Our customers build small packing and assembly machines, and fit air cylinders two to a station.
We need a matched pair of round, double-acting pneumatic cylinders, each with a pivoting tail and its own speed controls.

1. Volume: 20,000 pairs a year.
2. Each cylinder has a 25 mm bore and a 100 mm stroke.
3. Supply: filtered air at 0.15 to 0.9 MPa. The pressure casing must stand a 1.5 MPa proof test.
4. At 0.6 MPa each cylinder pushes 15 kg along its rod at up to 200 mm/s, using no more than half of its theoretical force. With 1 kg it runs at up to 800 mm/s. It absorbs its own stops at both ends.
5. Out and in speeds are set separately by hand, from 30 to 800 mm/s, and stay as set.
6. Fixed interfaces: tail with M22 × 1.5 thread and 16 mm flats, for an 8 mm pin 12 mm from the shoulder; M22 × 1.5 nose for brackets up to 5 mm thick; M10 × 1.25 rod thread, 22 mm long; ports that accept any R1/8 stud to ISO 7-1.
7. Air comes through 6 mm tubes, pushed in and released without tools, leading off in any direction round the port. A connection holds a 120 N pull.
8. Size: at most 250 mm from tail pin to rod tip, retracted. Each cylinder fits a slot 40 mm wide and 75 mm high, speed controls included, with the tubes led along it.
9. Mass: at most 450 g for each cylinder, complete.
10. Surroundings: indoors, 5 to 50 °C, with dust and oil mist.
11. Delivery: with fixing nuts, and with the rod thread guarded against knocks.
12. We have machining, sheet-metal, welding and assembly shops, and regular suppliers of castings, forgings, extrusions, plastic and rubber mouldings, pressings, springs, coatings and standard parts.

The designer's answer:

**What the air and the load ask for**

A 25 mm bore has 491 mm² of piston area. That gives 294.5 N of push at 0.6 MPa and 442 N at 0.9 MPa. Half of the first is 147.3 N, and 15 kg weighs 147.2 N, so the load alone takes up the whole half. A 10 mm rod, which suits the M10 thread, leaves 412 mm² for the return, or 247 N at 0.6 MPa.

The stops have two cases. With about 0.14 kg of rod and piston added, 15 kg at 200 mm/s carries 0.30 J, and 1 kg at 800 mm/s carries 0.36 J. I design for 0.4 J.

The rod is safe from buckling. Taking the whole 326 mm from pin to extended tip as a pinned 9.93 mm steel bar, π²EI/L² is about 9.3 kN.

**Closing the tube within 450 g**

I can hold the end caps with tie rods or screw them into the barrel. Four M4 steel rods, 170 mm long, weigh about 67 g. On a cylinder of about 370 g they leave 13 g of the limit, and they add nuts to every unit. I screw the caps in, with M27 × 1 threads.

The barrel is drawn 6063-T6 tube, 29 mm outside. In steel the same barrel weighs 167 g, against 58 g, and takes the unit to about 480 g. The thinnest wall is 0.8 mm, over the O-ring at each mouth. At proof its hoop stress is 1.5 × 27.4 / (2 × 0.8) = 26 MPa, against the alloy's yield of about 170 MPa. The bore is honed, hard anodised and polished for the seals.

Screwed caps bring a problem of their own: both ports must point the same way. The rear cap goes home at 20 N m. The front cap's timed thread comes home 30 ± 30 degrees past the rear port, and I turn it back on a jig while the thread locker cures. At 1 mm pitch that adds at most 0.17 mm of stroke. A 1 mm pilot between the barrel's mouth and the O-ring keeps the ring inside the barrel.

**Stopping in 3 mm**

Air cushions would need a needle and a check seal in each cap, where the port thread already takes 9.7 of the 16 mm. Caps 10 mm longer would bring the pin-to-tip length from 226 to 246 mm, almost the whole allowance. Instead a 3 mm urethane bumper lies on each piston face and lands in a recess 1 mm deep. The piston then has 2 mm to go before metal meets metal. I estimate 0.6 mm of squeeze at 0.4 J, or 0.8 mm with 0.9 MPa behind the piston; both are to be tested. Slots in the bumper let air reach the whole piston at the start of a stroke.

The length adds up: 138 mm of barrel, less two 9 mm spigots, plus two 1 mm recesses, less a 16 mm piston and two bumpers, leaves 100 mm.

**Rod and piston**

The rod is C45, ground, chromed and polished. It runs in a bought PTFE-lined bush in the front cap, and a split nylon ring guides the piston. These two bearings are only about 41 mm apart with the rod out, so the rod must carry no side load. A lipped nitrile seal with a wiper closes the nose against dust. The rod's spanner flats stop 3 mm outside the nose when retracted, so they never reach the seal.

An M6 screw clamps the piston to the rod. At 4 N m it pulls about 4 / (0.2 × 0.006) = 3.3 kN. The rod's end face bears on 18 mm² of aluminium, which is 185 MPa, against a yield of 240 MPa. A hard stop at the rear adds up to 2 × 0.4 J / 0.6 mm = 1.3 kN, or about 70 MPa. That can take the seat past yield and cost some of the screw's pull, so before release the piston needs a stronger alloy, such as 7075-T6, or a wider seat. The seat is also to be inspected after the first endurance run.

**Speed control and tube connection in one fitting**

A throttle in the tube line would be simpler. But a metre of tube with a 4 mm bore holds 12.6 cm³, a quarter of the cylinder's 49 cm³, and that air acts as a spring between throttle and piston. I put the throttle on the port and meter the exhaust, so the piston is held between two pressures.

A brass stem screws into the port on its R1/8 taper, with sealant. The port is parallel Rp1/8: any R1/8 stud seals in its thread, but it has no face for a washer-sealed stud. The section that decides its strength is the thread relief, 8.4 mm outside and 6.9 mm inside. Tightening at 4 N m puts 63 MPa of shear in it. A 120 N pull on the tube, 10.1 mm above, puts 38 MPa of bending in it.

Inside, a needle with seven turns of 0.5 mm pitch enters a 2.8 mm orifice. Its first 2 mm taper at 3 degrees a side, for fine control at low speed, and a steeper tip opens the rest. I estimate 30 to 300 mm/s over the first four turns and 890 mm/s wide open. That is inward; outward the piston drives out less air, and wide open reaches 890 × 491 / 412 = 1060 mm/s. A nitrile check seal round the seat lets supply air bypass the needle. The needle goes in from below and its collar is wider than its thread, so air can't blow it out. A knurled nut locks the setting.

An acetal elbow snaps over the stem and swivels on two O-rings. Air enters between them, so the pressure hardly pushes the elbow along the stem. In its socket sit a lip seal, a back ring, a toothed grip washer, a guide ring and a release button. The washer is 0.2 mm stainless spring strip with eight teeth, so a 120 N pull is 15 N a tooth. The bends then see an estimated 840 MPa, and more at the worst spot. The button opens the teeth by dishing the washer's rim, for which the back ring floats 0.1 mm on the rubber seal.

Throttled exhaust can rise above the supply. At 0.9 MPa, with 15 kg pushed straight down, the front control can see (0.9 × 491 + 147.2) / 412 = 1.43 MPa. A rating of 0.9 MPa would fall 0.53 MPa short, so I rate the controls for 1.5 MPa, like the casing. The elbow's 1.5 mm wall then bears 1.5 × 11 / (2 × 1.5) = 5.5 MPa, where acetal yields at about 60 MPa. On the 9 mm bore of the tube seal the air pushes with 1.5 × 63.6 = 95 N, so the guide ring bears less than in the 120 N pull. Pulling on a tube under pressure adds the two: 215 N on the guide ring, and 162 N on the teeth, or about 1130 MPa in their bends. The ring's snap and the strip's temper must be worked out for that before release. On the 6.4 mm chamber the air pushes the needle seat with 1.5 × 32.2 = 48 N, and the seat's press fit holds 500 N. The check seal has a 0.3 mm gap to bridge round its flange. The air pushes it at that gap with 1.5 × 5.75 = 8.6 N, which is about 0.2 MPa of shear over the 38 mm² where the skirt joins.

**Making 40,000 cylinders**

Caps, piston and brass pieces are turned from bar, with flats and ports milled; this suits threads and seal grooves that must run true to each other. Elbows, buttons, back rings, wear rings, bumpers and thread protectors are injection moulded; the elbow's bore and air passage, and the protector, carry 0.5 degrees of draft. The lipped seals are pressed in nitrile. The grip washer comes from a progressive die. A common M22 nut, 34 mm across flats, is about 39 mm over sharp corners and nearly fills the 40 mm slot. I make a nut 29 mm across flats, cold formed and tapped. O-rings, bush, piston screw and rod nut are bought. There is no wiring; two 6 mm tubes serve each cylinder.

**Putting it together**

The rear cap goes into the barrel first. The front cap, with bush and seal fitted, slides onto the rod from its piston end, over a 15 degree lead-in, so that the seal never crosses the rod thread. Then come front bumper, O-ring, piston, rear bumper, washer and screw. The piston enters the greased bore through a sleeve, and the front cap follows. Each flow control is built separately, with the elbow last, and screwed in by its 9 mm hexagon. In service a flow control can be exchanged; the body is set with thread locker and is replaced whole.

**Check against the brief**

- Volume: the processes suit 20,000 pairs; supplier capacity is to be confirmed.
- Bore and stroke: met, 25 mm and 100 mm nominal, with up to 0.17 mm more from lining up the ports.
- Air: the barrel wall and the speed controls meet proof by calculation. The whole casing is to be tested at 1.5 MPa with its speed controls fitted and their tube sockets plugged. Leakage, also past the check seal after long running at 1.43 MPa, and running at 0.15 MPa, are to be tested.
- Load: met on level guides. Straight up the load alone meets it with nothing to spare: 15 kg takes 147.2 N of the 147.3 N. The 0.14 kg of rod and piston brings the total to 50.4% before friction, but their weight and the friction are what the other half is kept for. The buyer has yet to confirm that; otherwise this is a miss, and the load straight up must come down. Pulling, the same rule allows 12.6 kg. The bumpers are to be tested at 0.64 J and 50 °C.
- Speed: 30 to 800 mm/s, and that the locked needles stay as set, are to be tested. With the needle wide open, 1 kg could reach the front stop at 1060 mm/s with 0.64 J, more than the bumper is designed for, so the needles must be set to hold 800 mm/s. If one is left open, I estimate at most 0.8 × 0.64 / 0.4 = 1.3 mm of squeeze, of the 2 mm there is. But 15 kg carries 4.8 J at 800 mm/s, far beyond the bumpers, so the needles must be set to 200 mm/s before that load is fitted, and the instructions must say so.
- Interfaces: met. The tail has 16 mm flats and an 8 mm hole 12 mm from the shoulder, the rod 22 mm of thread, and the ports 9 mm of thread for a stud's 7.4 mm. A 5 mm bracket and the 7 mm nut take 12 of the nose's 14 mm.
- Tubes: tool-free connection and full swivel are designed in. The 120 N pull and the release, at about 20 N on the button, are to be tested; the tooth roots yield slightly at release, so the strip must be made harder or the teeth longer.
- Size: met, at 226 mm from pin to tip, 33 mm wide over the nose nut, and 65.2 mm high with the needle wide open.
- Mass: about 370 g each, 740 g the pair, by estimate; to be weighed.
- Surroundings: the wiper, nitrile seals and coated metal are chosen for dust and oil mist; to be tested. 5 to 50 °C lies within the range of nitrile, acetal and urethane, about −20 to 80 °C.
- Delivery: met, with both nuts and a soft cap on the rod thread.

design.py (build123d, millimetres) builds the pieces and their assembly, and ends with product, the parts list, where each made piece names the folder of its shop programs. Its other words: bodies: what moves as one, the first standing still; joins: how the copies of a body hold; joints: a tree, each at 0 in the pose drawn; flexible: thin and springy; stops: copies that meet at the end of a range; cables: drawn only; order: each copy with the way it comes from, and how far; show: about six seconds of the product at work; stands: false if it is held, hung or bolted down; mounted: what a wall, door or bench holds; bends: pressed aside as the other moves; part_of: the larger machine; yearly: how many are made in a year; spec: the ratings, loads, sizes and flows of such a product; drives: what moves each axis; tools: tool points with their payload. Part 1 of 2:

FILE: design.py
"""Round mini air cylinder, 25 mm bore and 100 mm stroke, with a pivot tail and two elbow flow controls.

 Round pieces are built about Z; ports and tube sockets point along +X."""

import math

from build123d import *


EDGE = 0.3  # broken edges and small lead-ins
FINE_EDGE, CHAMFER = 0.2, 0.5
LEAD_IN = 1  # length of the shallow cones that guide the bush and the O-rings in
RING_LEAD_ANGLE, RING_LEAD_R = 20, 0.5  # lead-ins for the rod O-ring, on rod and piston, rounded where it slides off them, ISO 3601-2
DRILL_POINT, DRAFT = 118, 0.5

# Barrel
BORE = 25
HONED_D = 25.04  # 25 H8 once it has its 25 microns of hard anodising
DRAWN_D = 24.8  # the tube's bore as drawn, with stock for the hone
STROKE = 100
BARREL_D = 29
BARREL_L = STROKE + 38
SPIGOT_D, SPIGOT_PITCH, SPIGOT_L = 27, 1, 9  # M27 x 1, 6H/6g, timed and set with thread locker; the rear cap goes home at 20 N m
OVERTURN = 30  # the front cap comes home 30 +-30 degrees past the rear port, and is turned back into line on a jig: up to 0.17 more stroke
SPIGOT_CHAMFER = 0.7
GLAND_D, GLAND_ROOT_D, GLAND_L = 27.4, 25.5, 2  # room of the cap O-ring
PILOT_D, PILOT_L = 27.32, 1  # centres the cap, and keeps the O-ring inside the barrel when the cap is turned back
GLAND_END = PILOT_L + GLAND_L
RUNOUT_D, RUNOUT_L = 27.2, 1.5  # thread relief in the barrel
BORE_LEAD_D, BORE_LEAD_L = 26, 1.3  # 20 degree lead-in for the piston seal
CAP_RING = (25, 1.2)  # O-ring, bore and cord

# Both caps
CAP_D, CAP_L = 32, 16
MOUNT_D, MOUNT_PITCH, MOUNT_CHAMFER = 22, 1.5, 1.1  # M22 x 1.5 on nose and tail, 6g once anodised
MOUNT_RELIEF_D, MOUNT_RELIEF_L = 19.8, 2
RECESS_D, RECESS_L = 24, 1  # where the bumper lands; squeezed hardest, it spreads to 23.3
PORT_D, PORT_PITCH, PIPE_FLANKS = 9.728, 0.907, 55
PORT_Z = CAP_L / 2
PORT_DRILL_D, PORT_TAP_DEPTH = 8.6, 14.5  # tapped through to the bore: 9 of full thread, where the longest stud takes 7.4
PORT_MOUTH_D, PORT_MOUTH_L = 10.5, 0.9  # spot face that squares the start of the thread

# Front cap
NOSE_L = 14
CAP_AF, CAP_FLAT_L, CAP_FLAT_R = 28, 9, 1.5
BUSH_BORE, BUSH_D, BUSH_L = 10, 12, 10  # wrapped bush, ISO 3547
BUSH_TOP, BUSH_PRESS = 23.5, 0.04
AIR_BORE_D = 12.3  # round the rod, behind the bush
LAND_D = 10.6
SEAL_GROOVE_D, SEAL_GROOVE_L = 15, 4.15
MOUTH_D, MOUTH_L = 12, 1
NOSE_END = CAP_L + NOSE_L
SEAL_GROOVE_TOP = NOSE_END - MOUTH_L

# Rear cap
TAIL_L, TAIL_AF = 21, 16
PIN_D, PIN_FROM_SHOULDER = 8, 12  # 8 H8 for the pin of the pivot bracket
POCKET_D, POCKET_TOP = 12.5, 13.5  # takes the screw head
TAIL_END = CAP_L + TAIL_L

# Piston, from its rear face
PISTON_D, PISTON_L = 24.5, 16
SOCKET_D, SOCKET_L = 10, 8  # pilot for the rod
WEAR_GROOVE_D, WEAR_GROOVE_Z, WEAR_GROOVE_L = 22, 2.5, 3.15
PISTON_GROOVE_D, PISTON_GROOVE_Z, PISTON_GROOVE_L = 18, 10, 3.15
WEAR_RING_D, WEAR_RING_BORE, WEAR_RING_L, WEAR_RING_GAP = 24.85, 22.05, 2.9, 1.5
PISTON_SEAL_W, PISTON_SEAL_R, PISTON_SEAL_SQUEEZE = 2.6, 0.8, 0.25
WAIST_R, WAIST_DEPTH = 0.8, 0.5  # grease store in each side of the piston seal
BUMPER_D, BUMPER_BORE, BUMPER_T = 20, 9.7, 3  # urethane, 95 Shore A: 0.4 J squeezes it 0.6, or 0.8 with 9 bar behind; the piston has 2 to go
AIR_SLOTS, AIR_SLOT_W, AIR_SLOT_DEPTH = 4, 1.5, 0.8  # let air reach the whole piston at the stop
WASHER_D, WASHER_L, WASHER_HUB_D, WASHER_HUB_L = 11.5, 4, 10, 2.8  # its flange pinches the rear bumper
SCREW_D, SCREW_PITCH, SCREW_L, SCREW_HOLE_D = 6, 1, 20, 6.4  # ISO 4762 M6 x 20; 4 N m with thread locker
SCREW_HEAD_D, SCREW_HEAD_L, SCREW_KEY, SCREW_KEY_L = 10, 6, 5, 3.3

# Rod, from its inner end
ROD_D = 9.93  # 10 f8 once it has its 20 microns of chrome
ROD_THREAD_D, ROD_PITCH, ROD_THREAD_L, ROD_CHAMFER = 10, 1.25, 22, 1  # M10 x 1.25, 6g
ROD_AF, ROD_FLAT_L = 8, 5
ROD_STANDOUT = 30  # beyond the nose, retracted
ROD_STEP_D, ROD_STEP_L = 8.5, 1.4  # room of the rod O-ring
STEP_LEAD_L = 0.7  # the step starts at 8 across, inside the ring's bore
ROD_LEAD_D = 9.4  # 15 degree lead-in: the front cap goes on from this end, so that seal and bush never meet the thread or the flats
ROD_TAP_L, ROD_DRILL_D, ROD_DRILL_L = 10, 5, 13
ROD_RING = (8.5, 1)

# Rod seal, from the end of its lips
ROD_SEAL_L, WIPER_L = 3.8, 0.9
LIP_SQUEEZE, LIP_T, HEEL_PLAY = 0.3, 0.85, 0.15
CUP_DEPTH, CUP_FLOOR_W = 1.7, 0.6

# Nuts and thread protector
NOSE_NUT_AF, NOSE_NUT_CORNERS, NOSE_NUT_T, NOSE_NUT_GAP = 29, 33, 7, 0.5
NOSE_NUT_FACE_D, NOSE_NUT_FACE_L = 27, 1  # round bearing face, toward the cap
ROD_NUT_AF, ROD_NUT_CORNERS, ROD_NUT_T = 17, 19.2, 6  # JIS B 1181 thin nut
NUT_BEVEL = 30
PROTECTOR_D, PROTECTOR_L, PROTECTOR_WALL, PROTECTOR_R, PROTECTOR_GAP = 12, 17, 1.1, 4, 0.5

# Flow control stem, from the underside of its collar
STUD_L, STUD_CHAMFER = 8, 0.7
STUD_TAPER, STUD_GAUGE_L = 1 / 16, 4  # R1/8, ISO 7-1: 6.5 of useful thread, 2.5 of it above the gauge plane
MAKE_UP = 1.4  # a turn and a half past hand tight, at about 4 N m, on sealant
STUD_RELIEF_D, STUD_RELIEF_L = 8.4, 1.5
COLLAR_D, COLLAR_L = 13, 2.5
JOURNAL_D, JOURNAL_FOOT_D = 10.85, 11  # the foot follows the draft of the elbow's bore: 0.15 of play at both ends
STEM_GROOVE_D, STEM_GROOVE_L, STEM_GROOVE_OFFSET = 8.8, 2, 2.8  # either side of the ring channel
STEM_RING = (8.5, 1.5)  # squeezed 22 to 26%, and 17% with the elbow pulled aside
CHANNEL_D, CHANNEL_L, CROSS_HOLE_D = 8.8, 2.6, 2.4
CATCH_D, CATCH_L, BARB_L, BARB_LAND = 10.1, 0.9, 0.9, 0.2  # groove and barb that keep the elbow on
HEX_AF, HEX_CORNER_D, HEX_TOP = 9, 10.1, 19
STEM_TOP_D, STEM_TOP = 7, 20
STUD_BORE_D, SEAT_BORE_D = 6.9, 6.8  # the seat passes the stud freely and is pressed in where the collar is thick
CHAMBER_D, CHAMBER_TOP = 6.4, 9.3
NEEDLE_BORE_D, NEEDLE_BORE_LEAD, NEEDLE_BORE_TOP = 5.2, 0.9, 15.6

# Needle, at its height when shut
NEEDLE_D, NEEDLE_PITCH, NEEDLE_LIFT = 4, 0.5, 3.5  # M4 x 0.5, 6g in 6H once plated; seven turns
NEEDLE_COLLAR_D, NEEDLE_LAND_L = 5.05, 0.6
NEEDLE_GROOVE_D, NEEDLE_GROOVE_L = 3.6, 1.3
NEEDLE_RING = (3.5, 1)
NEEDLE_NECK_D, NEEDLE_NECK_L = 3.2, 1.3  # thread relief
NEEDLE_SHANK_D, TIP_D, TIP_L = 3.4, 1, 1.2
TAPER_D, TAPER_L, TAPER_ANGLE = 2.77, 2, 3  # the first four turns meter 30 to 300 mm/s, and the tip opens the rest
NEEDLE_KEY, NEEDLE_KEY_L = 1.55, 1.5  # a 1.5 hexagon key reaches down the stem's thread and screws the needle up into it
KEY_DRILL_D, KEY_DRILL_L = 1.6, 2.2
KNOB_D, KNOB_L, KNOB_Z = 7, 3.5, 24
KNOB_BORE, KNOB_PRESS = 3, 0.03
LOCK_NUT_D, LOCK_NUT_L, KNURL_CHAMFER = 8.5, 3, 0.4
KNURL_PITCH, KNURL_DEPTH = 0.8, 0.15  # straight knurl on knob and lock nut

# Needle seat and check seal; the seat's foot fills the stem's collar, and needs no seal: the windows join its two sides
SEAT_TOP, ORIFICE_D, SEAT_PRESS = 8, 2.8, 0.04  # the press holds 500 N at least; a needle shut by finger pushes with 125 N
SEAT_NECK_D, SEAT_WAY_D, WINDOW_D, WINDOW_Z = 4.3, 3.3, 1.8, 3.5  # four windows lead supply air past the needle
SEAT_FLANGE_D, SEAT_FLANGE_L, SEAT_GROOVE_D, SEAT_GROOVE_L = 5.8, 0.8, 3.8, 1.3  # the flange backs the whole heel of the seal, below the cross holes
CHECK_BORE, CHECK_HUB_D, CHECK_HUB_L = 3.6, SEAT_FLANGE_D, 1.2
CHECK_SKIRT_L, CHECK_LIP_T, CHECK_SQUEEZE = 1.8, 0.65, 0.1  # nitrile, 60 Shore A: it lifts at 0.2 bar and is open 0.2 at 0.7 bar

# Elbow; lengths along the socket count from the stem's axis
ELBOW_D, ELBOW_L, ELBOW_R, NECK_BLEND = 14, 12, 0.6, 0.5
ELBOW_BORE, ELBOW_MOUTH_D, ELBOW_PLAY = 11, 12, 0.1
ELBOW_LIP_D, ELBOW_LIP_L = 10.25, 0.7
NECK_D, NECK_END = 8, 8.6
TUBE_SOCKET_D, TUBE_SOCKET_START, TUBE_SOCKET_END = 12, 10.2, 17.8
PASSAGE_D = 3.5
TUBE_BORE, TUBE_STOP = 6.2, 9  # for 6 mm push-in tube, ISO 14743
TUBE_SEAL_D, TUBE_SEAL_X, TUBE_SEAL_L = 9, 10.4, 2  # room of the tube seal
TUBE_SEAL_GRIP, TUBE_SEAL_SQUEEZE, TUBE_RIM_T, TUBE_WEB_T = 0.1, 0.4, 0.85, 0.95
TUBE_LIP_D, TUBE_LIP_Z, TUBE_LIP_T = 5.6, 0.8, 0.35
GUIDE_SEAT_D, GUIDE_GROOVE_D, GUIDE_GROOVE_L = 9.8, 10.25, 1.2  # the groove takes the guide ring's barb
INSERT_D = 9.65  # back ring and grip washer
BACK_RING_L, BACK_CONE_D, BACK_THROAT_D, BACK_CONE_L = 2.4, 9.15, 7, 1.8  # it touches only the washer's edge
BACK_THROAT_L = 0.4  # leads a tube that is held askew on into the bore
GATE_FLAT_DEPTH = 0.5  # keeps the gate's vestige off the elbow's bore, so that the ring floats
GATE_NOTCH_Z, GATE_NOTCH_W, GATE_NOTCH_DRAFT = 1.2, 4, 10  # the rim is cut down over the flat, which would leave it a feather edge
BACK_RING_PLAY = 0.1  # it floats on the tube seal, so that the washer's rim can dish 10 degrees, at a strain of 0.5%
GRIP_T, GRIP_RIM_D, GRIP_TIP_D = 0.2, 8.7, 5.6
TEETH, TOOTH_W, TOOTH_ANGLE, TOOTH_BEND_R, TOOTH_ROOT = 8, 1.4, 60, 0.8, 4.25  # a pull of 120 N on the tube puts 840 MPa in the bends
GUIDE_FLANGE_D, GUIDE_FLANGE_L = 11, 1.6
GUIDE_BORE, GUIDE_RECESS_D, GUIDE_RECESS_L, GUIDE_PRESS = 8, 8.7, 2.4, 0.1
GUIDE_NOSE_D, GUIDE_BARB_D, GUIDE_BARB_Z = 9.5, 10.3, 1.2
BUTTON_D, BUTTON_T, BUTTON_R, BUTTON_FACE = 11.8, 1.8, 0.5, 23
BUTTON_HUB_D, BUTTON_TRAVEL, SLEEVE_D = 9, 1.2, 7.8
BUTTON_BARB_D, BUTTON_BARB_LAND = 8.55, 0.4
BUTTON_NOSE_D, BUTTON_NOSE_Z = 6.9, 0.1  # pressed home with about 20 N, the legs land on the tube and the nose opens the teeth to 6.2
BUTTON_SLOTS, BUTTON_SLOT_W, BUTTON_SLOT_L = 4, 1, 5.4

ROLL = 15
LIE = [(-150, 40, 0), (145, -48.5, 180.5)]  # x and y of the rear shoulder, heading
NOSE_NUT_TURN = [45, 0]
ROD_TURN = [20, -25]
ROD_NUT_TURN = [15, 30]
SWIVEL = [5, 0, 5, 0]  # rear and front flow control of the first unit, then of the second
STEM_TURN = [0, 30, 10, 30]
OPENING = [2, 1.5, 2, 1]  # needle lift

# Heights that follow from the sizes above
BODY_L = BARREL_L + 2 * CAP_L
FRONT_CAP_Z = CAP_L + BARREL_L
STOP_DEPTH = SPIGOT_L - RECESS_L
PISTON_Z = FRONT_CAP_Z - STOP_DEPTH - BUMPER_T - PISTON_L
ROD_Z = PISTON_Z + PISTON_L - SOCKET_L
ROD_L = BODY_L + NOSE_L + ROD_STANDOUT + STROKE - ROD_Z
ROD_THREAD_Z = ROD_L - ROD_THREAD_L
STEM_STANDOFF = STUD_L - STUD_GAUGE_L - MAKE_UP - PORT_MOUTH_L
ELBOW_Z = COLLAR_L + ELBOW_PLAY + ELBOW_L / 2
HEX_Z = COLLAR_L + ELBOW_L + 2 * ELBOW_PLAY
BARB_Z = HEX_Z - BARB_L
ELBOW_LIP_TOP = BARB_Z - ELBOW_PLAY - ELBOW_Z
STEM_GROOVES = [ELBOW_Z - STEM_GROOVE_OFFSET, ELBOW_Z + STEM_GROOVE_OFFSET]
NEEDLE_COLLAR_TOP = NEEDLE_BORE_TOP - NEEDLE_LIFT
NEEDLE_GROOVE_Z = NEEDLE_COLLAR_TOP - NEEDLE_LAND_L - NEEDLE_GROOVE_L
NEEDLE_COLLAR_Z = NEEDLE_GROOVE_Z - NEEDLE_LAND_L
SHUT_CONE_TOP = SEAT_TOP + (NEEDLE_SHANK_D - ORIFICE_D) / 2 - FINE_EDGE
TAPER_TOP = SHUT_CONE_TOP - (NEEDLE_SHANK_D - TAPER_D) / 2
TAPER_END = TAPER_TOP - TAPER_L
TAPER_END_D = TAPER_D - 2 * TAPER_L * math.tan(math.radians(TAPER_ANGLE))
NEEDLE_TOP = KNOB_Z + KNOB_L
SEAT_GROOVE_Z = SEAT_TOP - SEAT_FLANGE_L - SEAT_GROOVE_L
SEAT_WAY_TOP = WINDOW_Z + WINDOW_D / 2 + FINE_EDGE
BACK_RING_X = TUBE_SEAL_X + TUBE_SEAL_L
GRIP_X = BACK_RING_X + BACK_RING_L
GUIDE_X = GRIP_X + GRIP_T
GUIDE_SHANK_L = TUBE_SOCKET_END - GUIDE_X
GUIDE_L = GUIDE_SHANK_L + GUIDE_FLANGE_L
BUTTON_L = BUTTON_FACE - GUIDE_X
BUTTON_BARB_Z = GUIDE_RECESS_L
BUTTON_HUB_Z = GUIDE_L + BUTTON_TRAVEL

ON_BASE = (Align.CENTER, Align.CENTER, Align.MIN)


def tan(degrees):
    return math.tan(math.radians(degrees))


def point_length(d):
    """How far a twist drill's point reaches beyond its full diameter."""
    return d / 2 / tan(DRILL_POINT / 2)


def drafted(d, length):
    """What a moulded diameter grows to over that length toward the open end."""
    return d + 2 * length * tan(DRAFT)


def ring_lead(length):
    """How much a diameter changes over an O-ring's lead-in of that length."""
    return 2 * length * tan(RING_LEAD_ANGLE)


def boss(d, z0, z1, plane=Plane.XY, mode=Mode.ADD):
    with Locations(plane.offset(z0)):
        Cylinder(d / 2, z1 - z0, align=ON_BASE, mode=mode)


def bore(d, z0, z1, plane=Plane.XY):
    boss(d, z0, z1, plane, Mode.SUBTRACT)


def taper(d0, z0, d1, z1, plane=Plane.XY, mode=Mode.ADD):
    with Locations(plane.offset(z0)):
        Cone(d0 / 2, d1 / 2, z1 - z0, align=ON_BASE, mode=mode)


def countersink(d0, z0, d1, z1, plane=Plane.XY):
    taper(d0, z0, d1, z1, plane, Mode.SUBTRACT)


def half_section(*corners):
    """A sketch in the XZ plane through corners given as (diameter, z)."""
    with BuildSketch(Plane.XZ) as section:
        with BuildLine():
            Polyline([(d / 2, z) for d, z in corners], close=True)
        make_face()
    return section.sketch


def groove(root_d, z0, z1):
    revolve(half_section((root_d, z0), (2 * CAP_D, z0), (2 * CAP_D, z1), (root_d, z1)), Axis.Z, mode=Mode.SUBTRACT)


def rims(part, *circles, plane=Plane.XY):
    """The circular edges at each (diameter, height above the plane)."""
    return [edge for d, z in circles for edge in part.edges().filter_by(GeomType.CIRCLE)
            if abs(edge.radius - d / 2) < 1e-4 and (edge.arc_center - plane.offset(z).origin).length < 1e-4]


def make_barrel():
    with BuildPart() as barrel:
        boss(BARREL_D, 0, BARREL_L)
        bore(HONED_D, 0, BARREL_L)
        for end in (Plane.XY, Plane((0, 0, BARREL_L), x_dir=(1, 0, 0), z_dir=(0, 0, -1))):
            bore(GLAND_D, 0, GLAND_END, end)
            bore(SPIGOT_D, GLAND_END, SPIGOT_L, end)
            bore(RUNOUT_D, SPIGOT_L, SPIGOT_L + RUNOUT_L, end)
            countersink(BORE_LEAD_D, SPIGOT_L + RUNOUT_L, HONED_D, SPIGOT_L + RUNOUT_L + BORE_LEAD_L, end)
            chamfer(rims(barrel, (GLAND_D, 0), plane=end), EDGE)
    return barrel.part


def cap_body(cap, end):
    """What both caps share: spigot, O-ring groove, pilot, body, mounting thread up to end, bumper recess and port."""
    boss(SPIGOT_D, -SPIGOT_L, -PILOT_L)
    boss(PILOT_D, -PILOT_L, 0)
    boss(CAP_D, 0, CAP_L)
    boss(MOUNT_D, CAP_L, end)
    groove(GLAND_ROOT_D, -GLAND_END, -PILOT_L)
    groove(MOUNT_RELIEF_D, CAP_L, CAP_L + MOUNT_RELIEF_L)
    bore(RECESS_D, -SPIGOT_L, -STOP_DEPTH)
    chamfer(rims(cap, (CAP_D, 0), (CAP_D, CAP_L)), CHAMFER)
    chamfer(rims(cap, (SPIGOT_D, -SPIGOT_L)), SPIGOT_CHAMFER)
    chamfer(rims(cap, (RECESS_D, -SPIGOT_L)), EDGE)
    chamfer(rims(cap, (MOUNT_D, end)), MOUNT_CHAMFER)
    port = Plane((CAP_D / 2, 0, PORT_Z), x_dir=(0, 0, 1), z_dir=(-1, 0, 0))
    bore(PORT_MOUTH_D, 0, PORT_MOUTH_L, port)
    bore(PORT_D, 0, PORT_TAP_DEPTH, port)
    bore(PORT_DRILL_D, 0, CAP_D / 2, port)


def make_front_cap():
    with BuildPart() as cap:
        cap_body(cap, NOSE_END)
        bush_z = BUSH_TOP - BUSH_L
        bore(LAND_D, -SPIGOT_L, NOSE_END)
        bore(BUSH_D, -SPIGOT_L, BUSH_TOP)
        bore(AIR_BORE_D, -SPIGOT_L, bush_z - LEAD_IN)
        countersink(AIR_BORE_D, bush_z - LEAD_IN, BUSH_D, bush_z)
        bore(SEAL_GROOVE_D, SEAL_GROOVE_TOP - SEAL_GROOVE_L, SEAL_GROOVE_TOP)
        bore(MOUTH_D, SEAL_GROOVE_TOP, NOSE_END)
        chamfer(rims(cap, (MOUTH_D, NOSE_END), (AIR_BORE_D, -STOP_DEPTH)), EDGE)
        with BuildSketch(Plane.YZ) as flats:
            with Locations([(side * (CAP_AF + CAP_L) / 2, CAP_L) for side in (-1, 1)]):
                RectangleRounded(CAP_L, 2 * CAP_FLAT_L, CAP_FLAT_R)
        extrude(flats.sketch, CAP_D / 2, both=True, mode=Mode.SUBTRACT)
    return cap.part


def make_rear_cap():
    with BuildPart() as cap:
        cap_body(cap, TAIL_END)
        bore(POCKET_D, -SPIGOT_L, POCKET_TOP)
        countersink(POCKET_D, POCKET_TOP, 0, POCKET_TOP + point_length(POCKET_D))
        chamfer(rims(cap, (POCKET_D, -STOP_DEPTH)), EDGE)
        with Locations([(0, side * (TAIL_AF + MOUNT_D) / 2, CAP_L) for side in (-1, 1)]):
            Box(CAP_D, MOUNT_D, TAIL_L, align=ON_BASE, mode=Mode.SUBTRACT)
        pin = Plane((0, 0, CAP_L + PIN_FROM_SHOULDER), x_dir=(1, 0, 0), z_dir=(0, 1, 0))
        bore(PIN_D, -TAIL_AF / 2, TAIL_AF / 2, pin)
        chamfer(rims(cap, (PIN_D, -TAIL_AF / 2), (PIN_D, TAIL_AF / 2), plane=pin), EDGE)
    return cap.part


def make_rod():
    with BuildPart() as rod:
        taper(ROD_STEP_D - ring_lead(STEP_LEAD_L), 0, ROD_STEP_D, STEP_LEAD_L)
        boss(ROD_STEP_D, STEP_LEAD_L, ROD_STEP_L)
        fillet(rims(rod, (ROD_STEP_D, STEP_LEAD_L)), RING_LEAD_R)
        taper(ROD_LEAD_D, ROD_STEP_L, ROD_D, ROD_STEP_L + LEAD_IN)
        boss(ROD_D, ROD_STEP_L + LEAD_IN, ROD_THREAD_Z)
        boss(ROD_THREAD_D, ROD_THREAD_Z, ROD_L)
        bore(SCREW_D, 0, ROD_TAP_L)
        bore(ROD_DRILL_D, 0, ROD_DRILL_L)
        countersink(ROD_DRILL_D, ROD_DRILL_L, 0, ROD_DRILL_L + point_length(ROD_DRILL_D))
        chamfer(rims(rod, (ROD_THREAD_D, ROD_L)), ROD_CHAMFER)
        with BuildSketch(Plane.XY.offset(ROD_THREAD_Z - ROD_FLAT_L)) as flats:
            Circle(ROD_THREAD_D)
            Rectangle(ROD_AF, ROD_AF, mode=Mode.SUBTRACT)
        extrude(flats.sketch, ROD_FLAT_L, mode=Mode.SUBTRACT)
    return rod.part


def make_piston():
    with BuildPart() as piston:
        boss(PISTON_D, 0, PISTON_L)
        groove(WEAR_GROOVE_D, WEAR_GROOVE_Z, WEAR_GROOVE_Z + WEAR_GROOVE_L)
        groove(PISTON_GROOVE_D, PISTON_GROOVE_Z, PISTON_GROOVE_Z + PISTON_GROOVE_L)
        bore(SCREW_HOLE_D, 0, PISTON_L)
        bore(SOCKET_D, PISTON_L - SOCKET_L, PISTON_L)
        countersink(SOCKET_D, PISTON_L - LEAD_IN, SOCKET_D + ring_lead(LEAD_IN), PISTON_L)
        fillet(rims(piston, (SOCKET_D, PISTON_L - LEAD_IN)), RING_LEAD_R)
        chamfer(rims(piston, (PISTON_D, 0), (PISTON_D, PISTON_L)), CHAMFER)
        chamfer(rims(piston, (SCREW_HOLE_D, 0)), EDGE)
    return piston.part


def make_piston_seal():
    depth = (BORE - PISTON_GROOVE_D) / 2 + 2 * PISTON_SEAL_SQUEEZE
    middle = (BORE + PISTON_GROOVE_D) / 4
    with BuildPart() as seal:
        with BuildSketch(Plane.XZ):
            with Locations((middle, 0)):
                RectangleRounded(depth, PISTON_SEAL_W, PISTON_SEAL_R)
            with Locations([(middle, side * (PISTON_SEAL_W / 2 + WAIST_R - WAIST_DEPTH)) for side in (-1, 1)]):
                Circle(WAIST_R, mode=Mode.SUBTRACT)
        revolve(axis=Axis.Z)
    return seal.part


def make_wear_ring():
    with BuildPart() as ring:
        with BuildSketch():
            Circle(WEAR_RING_D / 2)
            Circle(WEAR_RING_BORE / 2, mode=Mode.SUBTRACT)
            Rectangle(WEAR_RING_D, WEAR_RING_GAP, align=(Align.MIN, Align.CENTER), mode=Mode.SUBTRACT)
        extrude(amount=WEAR_RING_L / 2, both=True)
    return ring.part


def make_rod_seal():
    inner_lip, outer_lip = BUSH_BORE - 2 * LIP_SQUEEZE, SEAL_GROOVE_D + 2 * LIP_SQUEEZE
    inner_heel, outer_heel = BUSH_BORE + 2 * HEEL_PLAY, SEAL_GROOVE_D - HEEL_PLAY
    middle = (BUSH_BORE + SEAL_GROOVE_D) / 2
    wiper = BUSH_BORE - LIP_SQUEEZE
    with BuildPart() as seal:
        revolve(half_section((inner_lip, 0), (outer_lip, 0), (outer_lip, EDGE), (outer_heel, CUP_DEPTH + EDGE),
                             (outer_heel, ROD_SEAL_L), (inner_heel, ROD_SEAL_L), (inner_heel, CUP_DEPTH + EDGE), (inner_lip, EDGE)), Axis.Z)
        # The cup that lets the air spread both lips
        revolve(half_section((inner_lip + 2 * LIP_T, 0), (outer_lip - 2 * LIP_T, 0),
                             (middle + CUP_FLOOR_W, CUP_DEPTH), (middle - CUP_FLOOR_W, CUP_DEPTH)), Axis.Z, mode=Mode.SUBTRACT)
        # The wiper, facing outward
        revolve(half_section((inner_heel, ROD_SEAL_L), (MOUTH_D - HEEL_PLAY, ROD_SEAL_L),
                             (wiper + 2 * LIP_T, ROD_SEAL_L + WIPER_L), (wiper, ROD_SEAL_L + WIPER_L)), Axis.Z)
    return seal.part


def make_bumper():
    with BuildPart() as bumper:
        boss(BUMPER_D, 0, BUMPER_T)
        bore(BUMPER_BORE, 0, BUMPER_T)
        chamfer(rims(bumper, (BUMPER_D, BUMPER_T)), EDGE)
        with BuildSketch(Plane.XY.offset(BUMPER_T)):
            with PolarLocations(BUMPER_D / 2, AIR_SLOTS):
                Rectangle(BUMPER_BORE + AIR_SLOT_W, AIR_SLOT_W)
        extrude(amount=-AIR_SLOT_DEPTH, mode=Mode.SUBTRACT)
    return bumper.part


def make_piston_washer():
    with BuildPart() as washer:
        boss(WASHER_HUB_D, 0, WASHER_HUB_L)
        boss(WASHER_D, WASHER_HUB_L, WASHER_L)
        bore(SCREW_HOLE_D, 0, WASHER_L)
        chamfer(rims(washer, (WASHER_HUB_D, 0)), EDGE)
    return washer.part


def make_piston_screw():
    with BuildPart() as screw:
        boss(SCREW_D, -SCREW_L, 0)
        boss(SCREW_HEAD_D, 0, SCREW_HEAD_L)
        chamfer(rims(screw, (SCREW_D, -SCREW_L), (SCREW_HEAD_D, SCREW_HEAD_L)), SCREW_D / 10)
        with BuildSketch(Plane.XY.offset(SCREW_HEAD_L)):
            RegularPolygon(SCREW_KEY / 2, 6, major_radius=False)
        extrude(amount=-SCREW_KEY_L, mode=Mode.SUBTRACT)
    return screw.part


def make_rod_bush():
    outer_d = BUSH_D + BUSH_PRESS
    with BuildPart() as bush:
        boss(outer_d, 0, BUSH_L)
        bore(BUSH_BORE, 0, BUSH_L)
        chamfer(rims(bush, (outer_d, 0), (outer_d, BUSH_L), (BUSH_BORE, 0), (BUSH_BORE, BUSH_L)), EDGE)
    return bush.part


def make_o_ring(inside_d, cord):
    with BuildPart() as ring:
        Torus((inside_d + cord) / 2, cord / 2)
    return ring.part


def nut_outline(across_flats, corners, z0, z1):
    """The turned shape that bevels a hexagon's corners, as (diameter, z)."""
    face = across_flats - 2 * EDGE
    bevel = (corners - face) / 2 * tan(NUT_BEVEL)
    return [(face, z0), (corners, z0 + bevel), (corners, z1 - bevel), (face, z1)]


def nose_nut_outline():
    return [(NOSE_NUT_FACE_D, 0), (NOSE_NUT_FACE_D, NOSE_NUT_FACE_L), *nut_outline(NOSE_NUT_AF, NOSE_NUT_CORNERS, NOSE_NUT_FACE_L, NOSE_NUT_T)]


def make_nut(across_flats, outline, thickness, thread_d):
    with BuildPart() as nut:
        with BuildSketch():
            RegularPolygon(across_flats / 2, 6, major_radius=False)
        extrude(amount=thickness)
        revolve(half_section((0, 0), *outline, (0, thickness)), Axis.Z, mode=Mode.INTERSECT)
        bore(thread_d, 0, thickness)
        chamfer(rims(nut, (thread_d, 0), (thread_d, thickness)), EDGE)
    return nut.part


def make_nose_nut():
    return make_nut(NOSE_NUT_AF, nose_nut_outline(), NOSE_NUT_T, MOUNT_D)


def make_rod_nut():
    return make_nut(ROD_NUT_AF, nut_outline(ROD_NUT_AF, ROD_NUT_CORNERS, 0, ROD_NUT_T), ROD_NUT_T, ROD_THREAD_D)


def make_thread_protector():
    top_d = drafted(PROTECTOR_D, -PROTECTOR_L)
    room_l = PROTECTOR_L - PROTECTOR_WALL
    room_d = PROTECTOR_D - 2 * PROTECTOR_WALL
    room_top_d = drafted(room_d, -room_l)
    with BuildPart() as protector:
        taper(PROTECTOR_D, 0, top_d, PROTECTOR_L)
        countersink(room_d, 0, room_top_d, room_l)
        fillet(rims(protector, (top_d, PROTECTOR_L)), PROTECTOR_R)
        fillet(rims(protector, (room_top_d, room_l)), PROTECTOR_R - PROTECTOR_WALL)
        chamfer(rims(protector, (room_d, 0)), EDGE)
    return protector.part


def stud_d(z):
    """Major diameter of the taper thread at z."""
    return PORT_D + (z + STUD_L - STUD_GAUGE_L) * STUD_TAPER


def make_stem():
    with BuildPart() as stem:
        taper(stud_d(-STUD_L), -STUD_L, stud_d(0), 0)
        boss(COLLAR_D, 0, COLLAR_L)
        boss(JOURNAL_FOOT_D, COLLAR_L, STEM_GROOVES[0])
        boss(JOURNAL_D, STEM_GROOVES[0], BARB_Z + BARB_LAND)
        taper(JOURNAL_D, BARB_Z + BARB_LAND, HEX_CORNER_D, HEX_Z)
        boss(HEX_CORNER_D, HEX_Z, HEX_TOP)
        boss(STEM_TOP_D, HEX_TOP, STEM_TOP)
        chamfer(rims(stem, (stud_d(-STUD_L), -STUD_L)), STUD_CHAMFER)
        chamfer(rims(stem, (COLLAR_D, 0), (COLLAR_D, COLLAR_L)), EDGE)
        chamfer(rims(stem, (HEX_CORNER_D, HEX_TOP)), CHAMFER)
        groove(STUD_RELIEF_D, -STUD_RELIEF_L, 0)
        groove(CHANNEL_D, ELBOW_Z - CHANNEL_L / 2, ELBOW_Z + CHANNEL_L / 2)
        groove(CATCH_D, BARB_Z - CATCH_L, BARB_Z)
        for z in STEM_GROOVES:
            groove(STEM_GROOVE_D, z - STEM_GROOVE_L / 2, z + STEM_GROOVE_L / 2)
        bore(STUD_BORE_D, -STUD_L, -EDGE)
        countersink(STUD_BORE_D, -EDGE, SEAT_BORE_D, 0)
        bore(SEAT_BORE_D, 0, COLLAR_L)
        bore(CHAMBER_D, COLLAR_L, CHAMBER_TOP)
        countersink(CHAMBER_D, CHAMBER_TOP, NEEDLE_BORE_D, CHAMBER_TOP + NEEDLE_BORE_LEAD)
        bore(NEEDLE_BORE_D, CHAMBER_TOP, NEEDLE_BORE_TOP)
        bore(NEEDLE_D, NEEDLE_BORE_TOP, STEM_TOP)
        chamfer(rims(stem, (STUD_BORE_D, -STUD_L)), EDGE)
        chamfer(rims(stem, (NEEDLE_D, NEEDLE_BORE_TOP)), FINE_EDGE)
        with BuildSketch(Plane.XY.offset(HEX_Z)):
            Circle(COLLAR_D / 2)
            RegularPolygon(HEX_AF / 2, 6, major_radius=False, mode=Mode.SUBTRACT)
        extrude(amount=HEX_TOP - HEX_Z, mode=Mode.SUBTRACT)
        with Locations((0, 0, ELBOW_Z)):
            Cylinder(CROSS_HOLE_D / 2, COLLAR_D, rotation=(90, 0, 0), mode=Mode.SUBTRACT)
    return stem.part


def make_needle():
    neck_top = NEEDLE_COLLAR_TOP + NEEDLE_NECK_L
    with BuildPart() as needle:
        taper(TIP_D, TAPER_END - TIP_L, TAPER_END_D, TAPER_END)
        taper(TAPER_END_D, TAPER_END, TAPER_D, TAPER_TOP)
        taper(TAPER_D, TAPER_TOP, NEEDLE_SHANK_D, SHUT_CONE_TOP)
        boss(NEEDLE_SHANK_D, SHUT_CONE_TOP, NEEDLE_COLLAR_Z)
        boss(NEEDLE_COLLAR_D, NEEDLE_COLLAR_Z, NEEDLE_COLLAR_TOP)
        boss(NEEDLE_NECK_D, NEEDLE_COLLAR_TOP, neck_top)
        boss(NEEDLE_D, neck_top, KNOB_Z)
        boss(KNOB_BORE + KNOB_PRESS, KNOB_Z, NEEDLE_TOP)
        groove(NEEDLE_GROOVE_D, NEEDLE_GROOVE_Z, NEEDLE_GROOVE_Z + NEEDLE_GROOVE_L)
        chamfer(rims(needle, (NEEDLE_D, KNOB_Z), (KNOB_BORE + KNOB_PRESS, NEEDLE_TOP)), EDGE)
        chamfer(rims(needle, (NEEDLE_COLLAR_D, NEEDLE_COLLAR_Z), (NEEDLE_COLLAR_D, NEEDLE_COLLAR_TOP)), FINE_EDGE)
        top = Plane((0, 0, NEEDLE_TOP), x_dir=(1, 0, 0), z_dir=(0, 0, -1))
        bore(KEY_DRILL_D, 0, KEY_DRILL_L, top)
        countersink(KEY_DRILL_D, KEY_DRILL_L, 0, KEY_DRILL_L + point_length(KEY_DRILL_D), top)
        with BuildSketch(top):
            RegularPolygon(NEEDLE_KEY / 2, 6, major_radius=False)
        extrude(amount=NEEDLE_KEY_L, mode=Mode.SUBTRACT)
    return needle.part


def make_knurled_ring(d, length, hole_d):
    with BuildPart() as ring:
        boss(d, 0, length)
        bore(hole_d, 0, length)
        chamfer(rims(ring, (d, 0), (d, length)), KNURL_CHAMFER)
        chamfer(rims(ring, (hole_d, length)), FINE_EDGE)
        with BuildSketch():
            with PolarLocations(d / 2, round(math.pi * d / KNURL_PITCH)):
                RegularPolygon(KNURL_DEPTH, 4)
        extrude(amount=length, mode=Mode.SUBTRACT)
    return ring.part


def make_knob():
    return make_knurled_ring(KNOB_D, KNOB_L, KNOB_BORE)


def make_lock_nut():
    return make_knurled_ring(LOCK_NUT_D, LOCK_NUT_L, NEEDLE_D)


def make_needle_seat():
    # Seat and holder are one brass piece: a pressed plastic holder would not bear the needle's thrust
    foot_d = SEAT_BORE_D + SEAT_PRESS
    with BuildPart() as seat:
        boss(foot_d, 0, COLLAR_L)
        boss(SEAT_NECK_D, COLLAR_L, SEAT_GROOVE_Z)
        boss(SEAT_FLANGE_D, SEAT_GROOVE_Z, SEAT_TOP)
        groove(SEAT_GROOVE_D, SEAT_GROOVE_Z, SEAT_GROOVE_Z + SEAT_GROOVE_L)
        bore(ORIFICE_D, 0, SEAT_TOP)
        bore(SEAT_WAY_D, 0, SEAT_WAY_TOP)
        countersink(SEAT_WAY_D, SEAT_WAY_TOP, 0, SEAT_WAY_TOP + point_length(SEAT_WAY_D))
        chamfer(rims(seat, (ORIFICE_D, SEAT_TOP), (SEAT_FLANGE_D, SEAT_TOP)), FINE_EDGE)
        chamfer(rims(seat, (foot_d, COLLAR_L)), FINE_EDGE / 2)
        for across in ((90, 0, 0), (0, 90, 0)):
            with Locations((0, 0, WINDOW_Z)):
                Cylinder(WINDOW_D / 2, foot_d, rotation=across, mode=Mode.SUBTRACT)
    return seat.part


def make_check_seal():
    lip_d = CHAMBER_D + 2 * CHECK_SQUEEZE
    with BuildPart() as seal:
        boss(CHECK_HUB_D, 0, CHECK_HUB_L)
        # The skirt points at the cylinder: exhaust air spreads it, supply air folds it in
        taper(lip_d, -CHECK_SKIRT_L, CHECK_HUB_D, FINE_EDGE)
        countersink(lip_d - 2 * CHECK_LIP_T, -CHECK_SKIRT_L, SEAT_NECK_D, 0)
        bore(CHECK_BORE, 0, CHECK_HUB_L)
    return seal.part


def make_elbow():
    end, lip_z = ELBOW_L / 2, ELBOW_LIP_TOP - ELBOW_LIP_L
    with BuildPart() as elbow:
        boss(ELBOW_D, -end, end)
        fillet(rims(elbow, (ELBOW_D, -end), (ELBOW_D, end)), ELBOW_R)
        boss(NECK_D, 0, NECK_END, Plane.YZ)
        fillet(elbow.edges(Select.NEW), NECK_BLEND)
        taper(NECK_D, NECK_END, TUBE_SOCKET_D, TUBE_SOCKET_START, Plane.YZ)
        boss(TUBE_SOCKET_D, TUBE_SOCKET_START, TUBE_SOCKET_END, Plane.YZ)
        fillet(rims(elbow, (NECK_D, NECK_END), (TUBE_SOCKET_D, TUBE_SOCKET_START), plane=Plane.YZ), ELBOW_R)
        chamfer(rims(elbow, (TUBE_SOCKET_D, TUBE_SOCKET_END), plane=Plane.YZ), EDGE)
        countersink(drafted(ELBOW_BORE, lip_z + end), -end, ELBOW_BORE, lip_z)
        countersink(ELBOW_BORE, lip_z, ELBOW_LIP_D, lip_z + EDGE)
        bore(ELBOW_LIP_D, lip_z, ELBOW_LIP_TOP)
        bore(ELBOW_BORE, ELBOW_LIP_TOP, end)
        countersink(ELBOW_MOUTH_D, -end, ELBOW_BORE, LEAD_IN - end)
        countersink(PASSAGE_D, 0, drafted(PASSAGE_D, TUBE_STOP), TUBE_STOP, Plane.YZ)
        countersink(TUBE_BORE, TUBE_STOP, drafted(TUBE_BORE, TUBE_SEAL_X - TUBE_STOP), TUBE_SEAL_X, Plane.YZ)
        countersink(TUBE_BORE, TUBE_SEAL_X - EDGE, TUBE_BORE + 2 * EDGE, TUBE_SEAL_X, Plane.YZ)
        bore(TUBE_SEAL_D, TUBE_SEAL_X, BACK_RING_X, Plane.YZ)
        bore(GUIDE_SEAT_D, BACK_RING_X - BACK_RING_PLAY, TUBE_SOCKET_END, Plane.YZ)
        groove_end = GUIDE_X + GUIDE_GROOVE_L
        countersink(GUIDE_SEAT_D, GUIDE_X, GUIDE_GROOVE_D, groove_end - CHAMFER, Plane.YZ)
        bore(GUIDE_GROOVE_D, groove_end - CHAMFER, groove_end, Plane.YZ)
        countersink(GUIDE_GROOVE_D, groove_end, GUIDE_SEAT_D, groove_end + EDGE, Plane.YZ)
        chamfer(rims(elbow, (GUIDE_SEAT_D, TUBE_SOCKET_END), plane=Plane.YZ), FINE_EDGE)
        fillet(rims(elbow, (TUBE_BORE, TUBE_STOP), (TUBE_SEAL_D, TUBE_SEAL_X), plane=Plane.YZ), EDGE)
    return elbow.part


def make_tube_seal():
    rim_d, length = TUBE_SEAL_D + 2 * TUBE_SEAL_GRIP, TUBE_SEAL_L + TUBE_SEAL_SQUEEZE
    web_z, heel_d = length - TUBE_WEB_T, TUBE_BORE + FINE_EDGE
    with BuildPart() as seal:
        boss(rim_d, 0, length)
        bore(heel_d, 0, length)
        bore(rim_d - 2 * TUBE_RIM_T, 0, web_z)
        # The lip leans inward, so that the air presses it onto the tube
        revolve(half_section((heel_d, length), (TUBE_LIP_D, TUBE_LIP_Z), (TUBE_LIP_D + 2 * TUBE_LIP_T, TUBE_LIP_Z), (heel_d + 2 * TUBE_LIP_T, length)), Axis.Z)
    return seal.part


def gate_notch(length):
    """The notch in the back ring's rim, from the axis that far along -X."""
    height = BACK_RING_L - GATE_NOTCH_Z
    with BuildPart() as notch:
        with BuildSketch(Plane.YZ):
            with Locations((0, GATE_NOTCH_Z)):
                Trapezoid(GATE_NOTCH_W, height, 90 + GATE_NOTCH_DRAFT, align=(Align.CENTER, Align.MIN))
        extrude(amount=-length)
    return notch.part


def make_back_ring():
    throat_z = BACK_RING_L - BACK_CONE_L
    with BuildPart() as ring:
        boss(INSERT_D, 0, BACK_RING_L)
        bore(TUBE_BORE, 0, BACK_RING_L)
        countersink(TUBE_BORE, throat_z - BACK_THROAT_L, BACK_THROAT_D, throat_z)
        countersink(BACK_THROAT_D, throat_z, BACK_CONE_D, BACK_RING_L)
        chamfer(rims(ring, (INSERT_D, 0)), FINE_EDGE)
        split(bisect_by=Plane.YZ.offset(GATE_FLAT_DEPTH - INSERT_D / 2), keep=Keep.TOP)
        add(gate_notch(INSERT_D), mode=Mode.SUBTRACT)
    return ring.part


def tooth_straight():
    """Length of a tooth beyond its bend, so that its biting edge lies on the tip circle."""
    angle = math.radians(TOOTH_ANGLE)
    return (TOOTH_ROOT - (TOOTH_BEND_R + GRIP_T) * math.sin(angle) - GRIP_TIP_D / 2) / math.cos(angle)


def make_grip_washer():
    with BuildPart(mode=Mode.PRIVATE) as tooth:
        with BuildSketch(Plane.XZ):
            with BuildLine() as spine:
                root = Line(((GRIP_RIM_D + INSERT_D) / 4, GRIP_T / 2), (TOOTH_ROOT, GRIP_T / 2))
                bend = JernArc(root @ 1, root % 1, TOOTH_BEND_R + GRIP_T / 2, TOOTH_ANGLE)
                Line(bend @ 1, bend @ 1 + (bend % 1) * tooth_straight())
            trace(spine.line, GRIP_T)
        extrude(amount=TOOTH_W / 2, both=True)
    with BuildPart() as washer:
        boss(INSERT_D, 0, GRIP_T)
        bore(GRIP_RIM_D, 0, GRIP_T)
        with PolarLocations(0, TEETH, start_angle=180 / TEETH):
            add(tooth.part)
    return washer.part


def make_guide_ring():
    shank_d = GUIDE_SEAT_D + GUIDE_PRESS
    with BuildPart() as ring:
        taper(GUIDE_NOSE_D, 0, GUIDE_BARB_D, GUIDE_BARB_Z - FINE_EDGE)
        boss(GUIDE_BARB_D, GUIDE_BARB_Z - FINE_EDGE, GUIDE_BARB_Z)
        boss(shank_d, GUIDE_BARB_Z, GUIDE_SHANK_L)
        boss(GUIDE_FLANGE_D, GUIDE_SHANK_L, GUIDE_L)
        bore(GUIDE_BORE, 0, GUIDE_L)
        bore(GUIDE_RECESS_D, 0, GUIDE_RECESS_L)
        chamfer(rims(ring, (GUIDE_FLANGE_D, GUIDE_L), (GUIDE_BORE, GUIDE_L)), EDGE)
    return ring.part


def button_slots():
    """The slots that part the button's sleeve into springy legs."""
    with BuildPart() as slots:
        for k in range(BUTTON_SLOTS):
            with BuildSketch(Plane.YZ.rotated((0, 0, 360 / BUTTON_SLOTS * k)).offset(TUBE_BORE / 4)):
                SlotOverall(2 * BUTTON_SLOT_L, BUTTON_SLOT_W, rotation=90)
            extrude(amount=SLEEVE_D / 2)
    return slots.part


def make_release_button():
    flange_z = BUTTON_L - BUTTON_T
    with BuildPart() as button:
        taper(BUTTON_NOSE_D, BUTTON_NOSE_Z, BUTTON_BARB_D, BUTTON_BARB_Z - BUTTON_BARB_LAND)
        boss(BUTTON_BARB_D, BUTTON_BARB_Z - BUTTON_BARB_LAND, BUTTON_BARB_Z)
        boss(SLEEVE_D, BUTTON_BARB_Z, BUTTON_HUB_Z)
        boss(BUTTON_HUB_D, BUTTON_HUB_Z, flange_z)
        boss(BUTTON_D, flange_z, BUTTON_L)
        fillet(rims(button, (BUTTON_D, flange_z), (BUTTON_D, BUTTON_L)), BUTTON_R)
        fillet(rims(button, (BUTTON_HUB_D, flange_z)), EDGE)
        bore(TUBE_BORE, 0, BUTTON_L)
        chamfer(rims(button, (TUBE_BORE, BUTTON_L)), CHAMFER)
        add(button_slots(), mode=Mode.SUBTRACT)
    return button.part

# Frames: a unit has its origin in the rear shoulder and Z along the rod; a flow control has Z along its stem
FLIP = Rot(180, 0, 0)
UNITS = [Pos(x, y, CAP_D / 2) * Rot(0, 0, heading) * Rot(ROLL, 0, 0) * Location(Plane((0, 0, 0), x_dir=(0, -1, 0), z_dir=(1, 0, 0))) for x, y, heading in LIE]
REAR_CAPS = [unit * Pos(0, 0, CAP_L) * FLIP for unit in UNITS]
FRONT_CAPS = [unit * Pos(0, 0, FRONT_CAP_Z) for unit in UNITS]
CAPS = [cap for pair in zip(REAR_CAPS, FRONT_CAPS) for cap in pair]
PISTONS = [unit * Pos(0, 0, PISTON_Z) for unit in UNITS]
RODS = [unit * Pos(0, 0, ROD_Z) * Rot(0, 0, turn) for unit, turn in zip(UNITS, ROD_TURN)]
PORTS = [cap * Location(Plane((CAP_D / 2 + STEM_STANDOFF, 0, PORT_Z), x_dir=(0, 0, -1), z_dir=(1, 0, 0))) for cap in CAPS]
NEEDLES = [port * Pos(0, 0, lift) for port, lift in zip(PORTS, OPENING)]
ELBOWS = [port * Pos(0, 0, ELBOW_Z) * Rot(0, 0, swivel) for port, swivel in zip(PORTS, SWIVEL)]
SOCKETS = [elbow * Location(Plane.YZ) for elbow in ELBOWS]

if __name__ == "__main__":
    barrel, front_cap, rear_cap, rod, piston = make_barrel(), make_front_cap(), make_rear_cap(), make_rod(), make_piston()
    piston_seal, wear_ring, rod_seal, bumper = make_piston_seal(), make_wear_ring(), make_rod_seal(), make_bumper()
    washer, screw, bush = make_piston_washer(), make_piston_screw(), make_rod_bush()
    nose_nut, rod_nut, protector = make_nose_nut(), make_rod_nut(), make_thread_protector()
    stem, needle, knob, lock_nut = make_stem(), make_needle(), make_knob(), make_lock_nut()
    seat, check_seal, elbow, tube_seal = make_needle_seat(), make_check_seal(), make_elbow(), make_tube_seal()
    back_ring, grip_washer, guide_ring, button = make_back_ring(), make_grip_washer(), make_guide_ring(), make_release_button()
    cap_ring, rod_ring, stem_ring, needle_ring = (make_o_ring(*size) for size in (CAP_RING, ROD_RING, STEM_RING, NEEDLE_RING))

    assembly = Compound(children=[
        *[at * Pos(0, 0, CAP_L) * barrel for at in UNITS],  # Barrel
        *[at * rear_cap for at in REAR_CAPS],  # Rear cap
        *[at * front_cap for at in FRONT_CAPS],  # Front cap
        *[at * Pos(0, 0, -PILOT_L - GLAND_L / 2) * cap_ring for at in CAPS],  # Cap O-ring
        *[at * Pos(0, 0, BUSH_TOP - BUSH_L) * bush for at in FRONT_CAPS],  # Rod bush
        *[at * Pos(0, 0, SEAL_GROOVE_TOP - ROD_SEAL_L) * rod_seal for at in FRONT_CAPS],  # Rod seal
        *[at * Pos(0, 0, CAP_L + NOSE_NUT_GAP) * Rot(0, 0, turn) * nose_nut for at, turn in zip(FRONT_CAPS, NOSE_NUT_TURN)],  # Nose nut
        *[at * rod for at in RODS],  # Rod
        *[at * Pos(0, 0, ROD_STEP_L - ROD_RING[1] / 2) * rod_ring for at in RODS],  # Rod O-ring
        *[at * Pos(0, 0, ROD_THREAD_Z) * Rot(0, 0, turn) * rod_nut for at, turn in zip(RODS, ROD_NUT_TURN)],  # Rod nut
        *[at * Pos(0, 0, ROD_THREAD_Z + ROD_NUT_T + PROTECTOR_GAP) * protector for at in RODS],  # Thread protector
        *[at * piston for at in PISTONS],  # Piston
        *[at * Pos(0, 0, PISTON_GROOVE_Z + PISTON_GROOVE_L / 2) * piston_seal for at in PISTONS],  # Piston seal
        *[at * Pos(0, 0, WEAR_GROOVE_Z + WEAR_GROOVE_L / 2) * wear_ring for at in PISTONS],  # Wear ring
        *[at * face * bumper for at in PISTONS for face in (FLIP, Pos(0, 0, PISTON_L))],  # Bumper
        *[at * FLIP * washer for at in PISTONS],  # Piston washer
        *[at * FLIP * Pos(0, 0, WASHER_L) * screw for at in PISTONS],  # Piston screw
        *[at * Rot(0, 0, turn) * stem for at, turn in zip(PORTS, STEM_TURN)],  # Stem
        *[at * Pos(0, 0, z) * stem_ring for at in PORTS for z in STEM_GROOVES],  # Stem O-ring
        *[at * seat for at in PORTS],  # Needle seat
        *[at * Pos(0, 0, SEAT_GROOVE_Z) * check_seal for at in PORTS],  # Check seal
        *[at * needle for at in NEEDLES],  # Needle
        *[at * Pos(0, 0, NEEDLE_GROOVE_Z + NEEDLE_GROOVE_L / 2) * needle_ring for at in NEEDLES],  # Needle O-ring
        *[at * Pos(0, 0, NEEDLE_TOP) * FLIP * knob for at in NEEDLES],  # Knob
        *[at * Pos(0, 0, STEM_TOP + LOCK_NUT_L) * FLIP * lock_nut for at in PORTS],  # Lock nut
        *[at * elbow for at in ELBOWS],  # Elbow
        *[at * Pos(0, 0, TUBE_SEAL_X) * tube_seal for at in SOCKETS],  # Tube seal
        *[at * Pos(0, 0, BACK_RING_X) * back_ring for at in SOCKETS],  # Back ring
        *[at * Pos(0, 0, GRIP_X) * grip_washer for at in SOCKETS],  # Grip washer
        *[at * Pos(0, 0, GUIDE_X) * guide_ring for at in SOCKETS],  # Guide ring
        *[at * Pos(0, 0, GUIDE_X) * button for at in SOCKETS],  # Release button
    ])

# Ratings
RATED_BAR, MOST_BAR, PROOF_BAR = 6, 9, 15
PISTON_AREA = math.pi / 4 * BORE**2
RATED_PUSH, MOST_PUSH = round(PISTON_AREA * RATED_BAR / 10), round(PISTON_AREA * MOST_BAR / 10)
MOST_SPEED = 800  # with up to 1 kg on the rod: the bumpers take 0.4 J
PAYLOAD_KG = 15  # half of the rated push, along the rod, at up to 200 mm/s
TUBE_PULL = 120
STRUT_ANGLE, TOOTH_DEPTH = 45, 1.4  # each tooth takes its share of that pull as a strut, from its biting edge to the guide ring
TOOTH_TIP = SOCKETS[0] * Rot(0, 0, 180 / TEETH) * Pos(GRIP_TIP_D / 2, 0, GRIP_X - TOOTH_DEPTH) * Rot(0, STRUT_ANGLE, 0)
UNIT_GRAMS = 370
CONTROLS = range(1, len(PORTS) + 1)
TURN = 360 / NEEDLE_PITCH  # degrees of a needle or lock nut for 1 mm


def spot(frame, z=0, x=0):
    return [round(v, 4) for v in (frame * Pos(x, 0, z)).position]


def way(frame, sign=1):
    return [round(sign * v, 6) for v in Plane(frame).z_dir]


def thread(male, d, pitch, start, end):
    ends = [list(p) if isinstance(p, tuple) else [0, 0, p] for p in (start, end)]
    return {"male": male, "d": d, "pitch": pitch, "from": ends[0], "to": ends[1]}


def o_ring(size):
    return {"bought": f"ORING {size[0]}x{size[1]}", "material": "rubber NBR", "finish": "black rubber"}


def cap_threads(end):
    return [thread(True, SPIGOT_D, SPIGOT_PITCH, -SPIGOT_L, -GLAND_END),
            thread(True, MOUNT_D, MOUNT_PITCH, CAP_L + MOUNT_RELIEF_L, end),
            thread(False, PORT_D, PORT_PITCH, (CAP_D / 2, 0, PORT_Z), (CAP_D / 2 - PORT_TAP_DEPTH, 0, PORT_Z))]


def each(joint, value):
    return {f"{joint} {k}": value for k in CONTROLS}


def put(copy, frame=None, sign=1, travel=30):
    return {"put": [copy], "from": way(frame, sign), "travel": travel} if frame else {"put": [copy]}


def flow_control_steps(k):
    port, socket = PORTS[k - 1], SOCKETS[k - 1]
    return [
        {"group": f"needle {k}", "steps": [put(f"Needle-{k}"), put(f"Needle O-ring-{k}", port, -1, 15)]},
        {"group": f"seat {k}", "steps": [put(f"Needle seat-{k}"), put(f"Check seal-{k}", port, 1, 10)]},
        {"group": f"elbow {k}", "steps": [
            put(f"Elbow-{k}"),
            *[put(f"{piece}-{k}", socket, 1, 15) for piece in ("Tube seal", "Back ring", "Grip washer", "Guide ring", "Release button")]]},
        {"group": f"flow control {k}", "steps": [
            put(f"Stem-{k}"), put(f"Stem O-ring-{2 * k - 1}", port, 1, 20), put(f"Stem O-ring-{2 * k}", port, 1, 20),
            put(f"@needle {k}", port, -1, 40), put(f"@seat {k}", port, -1, 20),
            put(f"Lock nut-{k}", port, 1, 15), put(f"Knob-{k}", port, 1, 10), put(f"@elbow {k}", port, 1, 35)]},
        put(f"@flow control {k}", port, 1, 15),
    ]


def cylinder_steps(n):
    unit, rear, front = UNITS[n - 1], 2 * n - 1, 2 * n
    return [
        put(f"Barrel-{n}", Location(), 1, 40),
        {"group": f"rear cap {n}", "steps": [put(f"Rear cap-{n}"), put(f"Cap O-ring-{rear}", unit, 1, 15)]},
        put(f"@rear cap {n}", unit, -1, 20),
        {"group": f"piston {n}", "steps": [put(f"Piston-{n}"), put(f"Piston seal-{n}", unit, 1, 15), put(f"Wear ring-{n}", unit, -1, 15)]},
        {"group": f"front cap {n}", "steps": [
            put(f"Front cap-{n}"), put(f"Rod bush-{n}", unit, -1, 40), put(f"Rod seal-{n}", unit, 1, 10), put(f"Cap O-ring-{front}", unit, -1, 15)]},
        {"group": f"rod {n}", "steps": [
            put(f"Rod-{n}"), put(f"@front cap {n}", unit, -1, 60),
            put(f"Bumper-{front}", unit, -1, 20), put(f"Rod O-ring-{n}", unit, -1, 10), put(f"@piston {n}", unit, -1, 20),
            put(f"Bumper-{rear}", unit, -1, 10), put(f"Piston washer-{n}", unit, -1, 10), put(f"Piston screw-{n}", unit, -1, 30)]},
        put(f"@rod {n}", unit, 1, 50),
        *flow_control_steps(rear), *flow_control_steps(front),
        put(f"Nose nut-{n}", unit, 1, 150), put(f"Rod nut-{n}", unit, 1, 30), put(f"Thread protector-{n}", unit, 1, 25),
    ]


bodies, joins, joints, stops, drives, tools, flows = {"frame": ["Barrel-1"]}, [], [], [], [], [], []
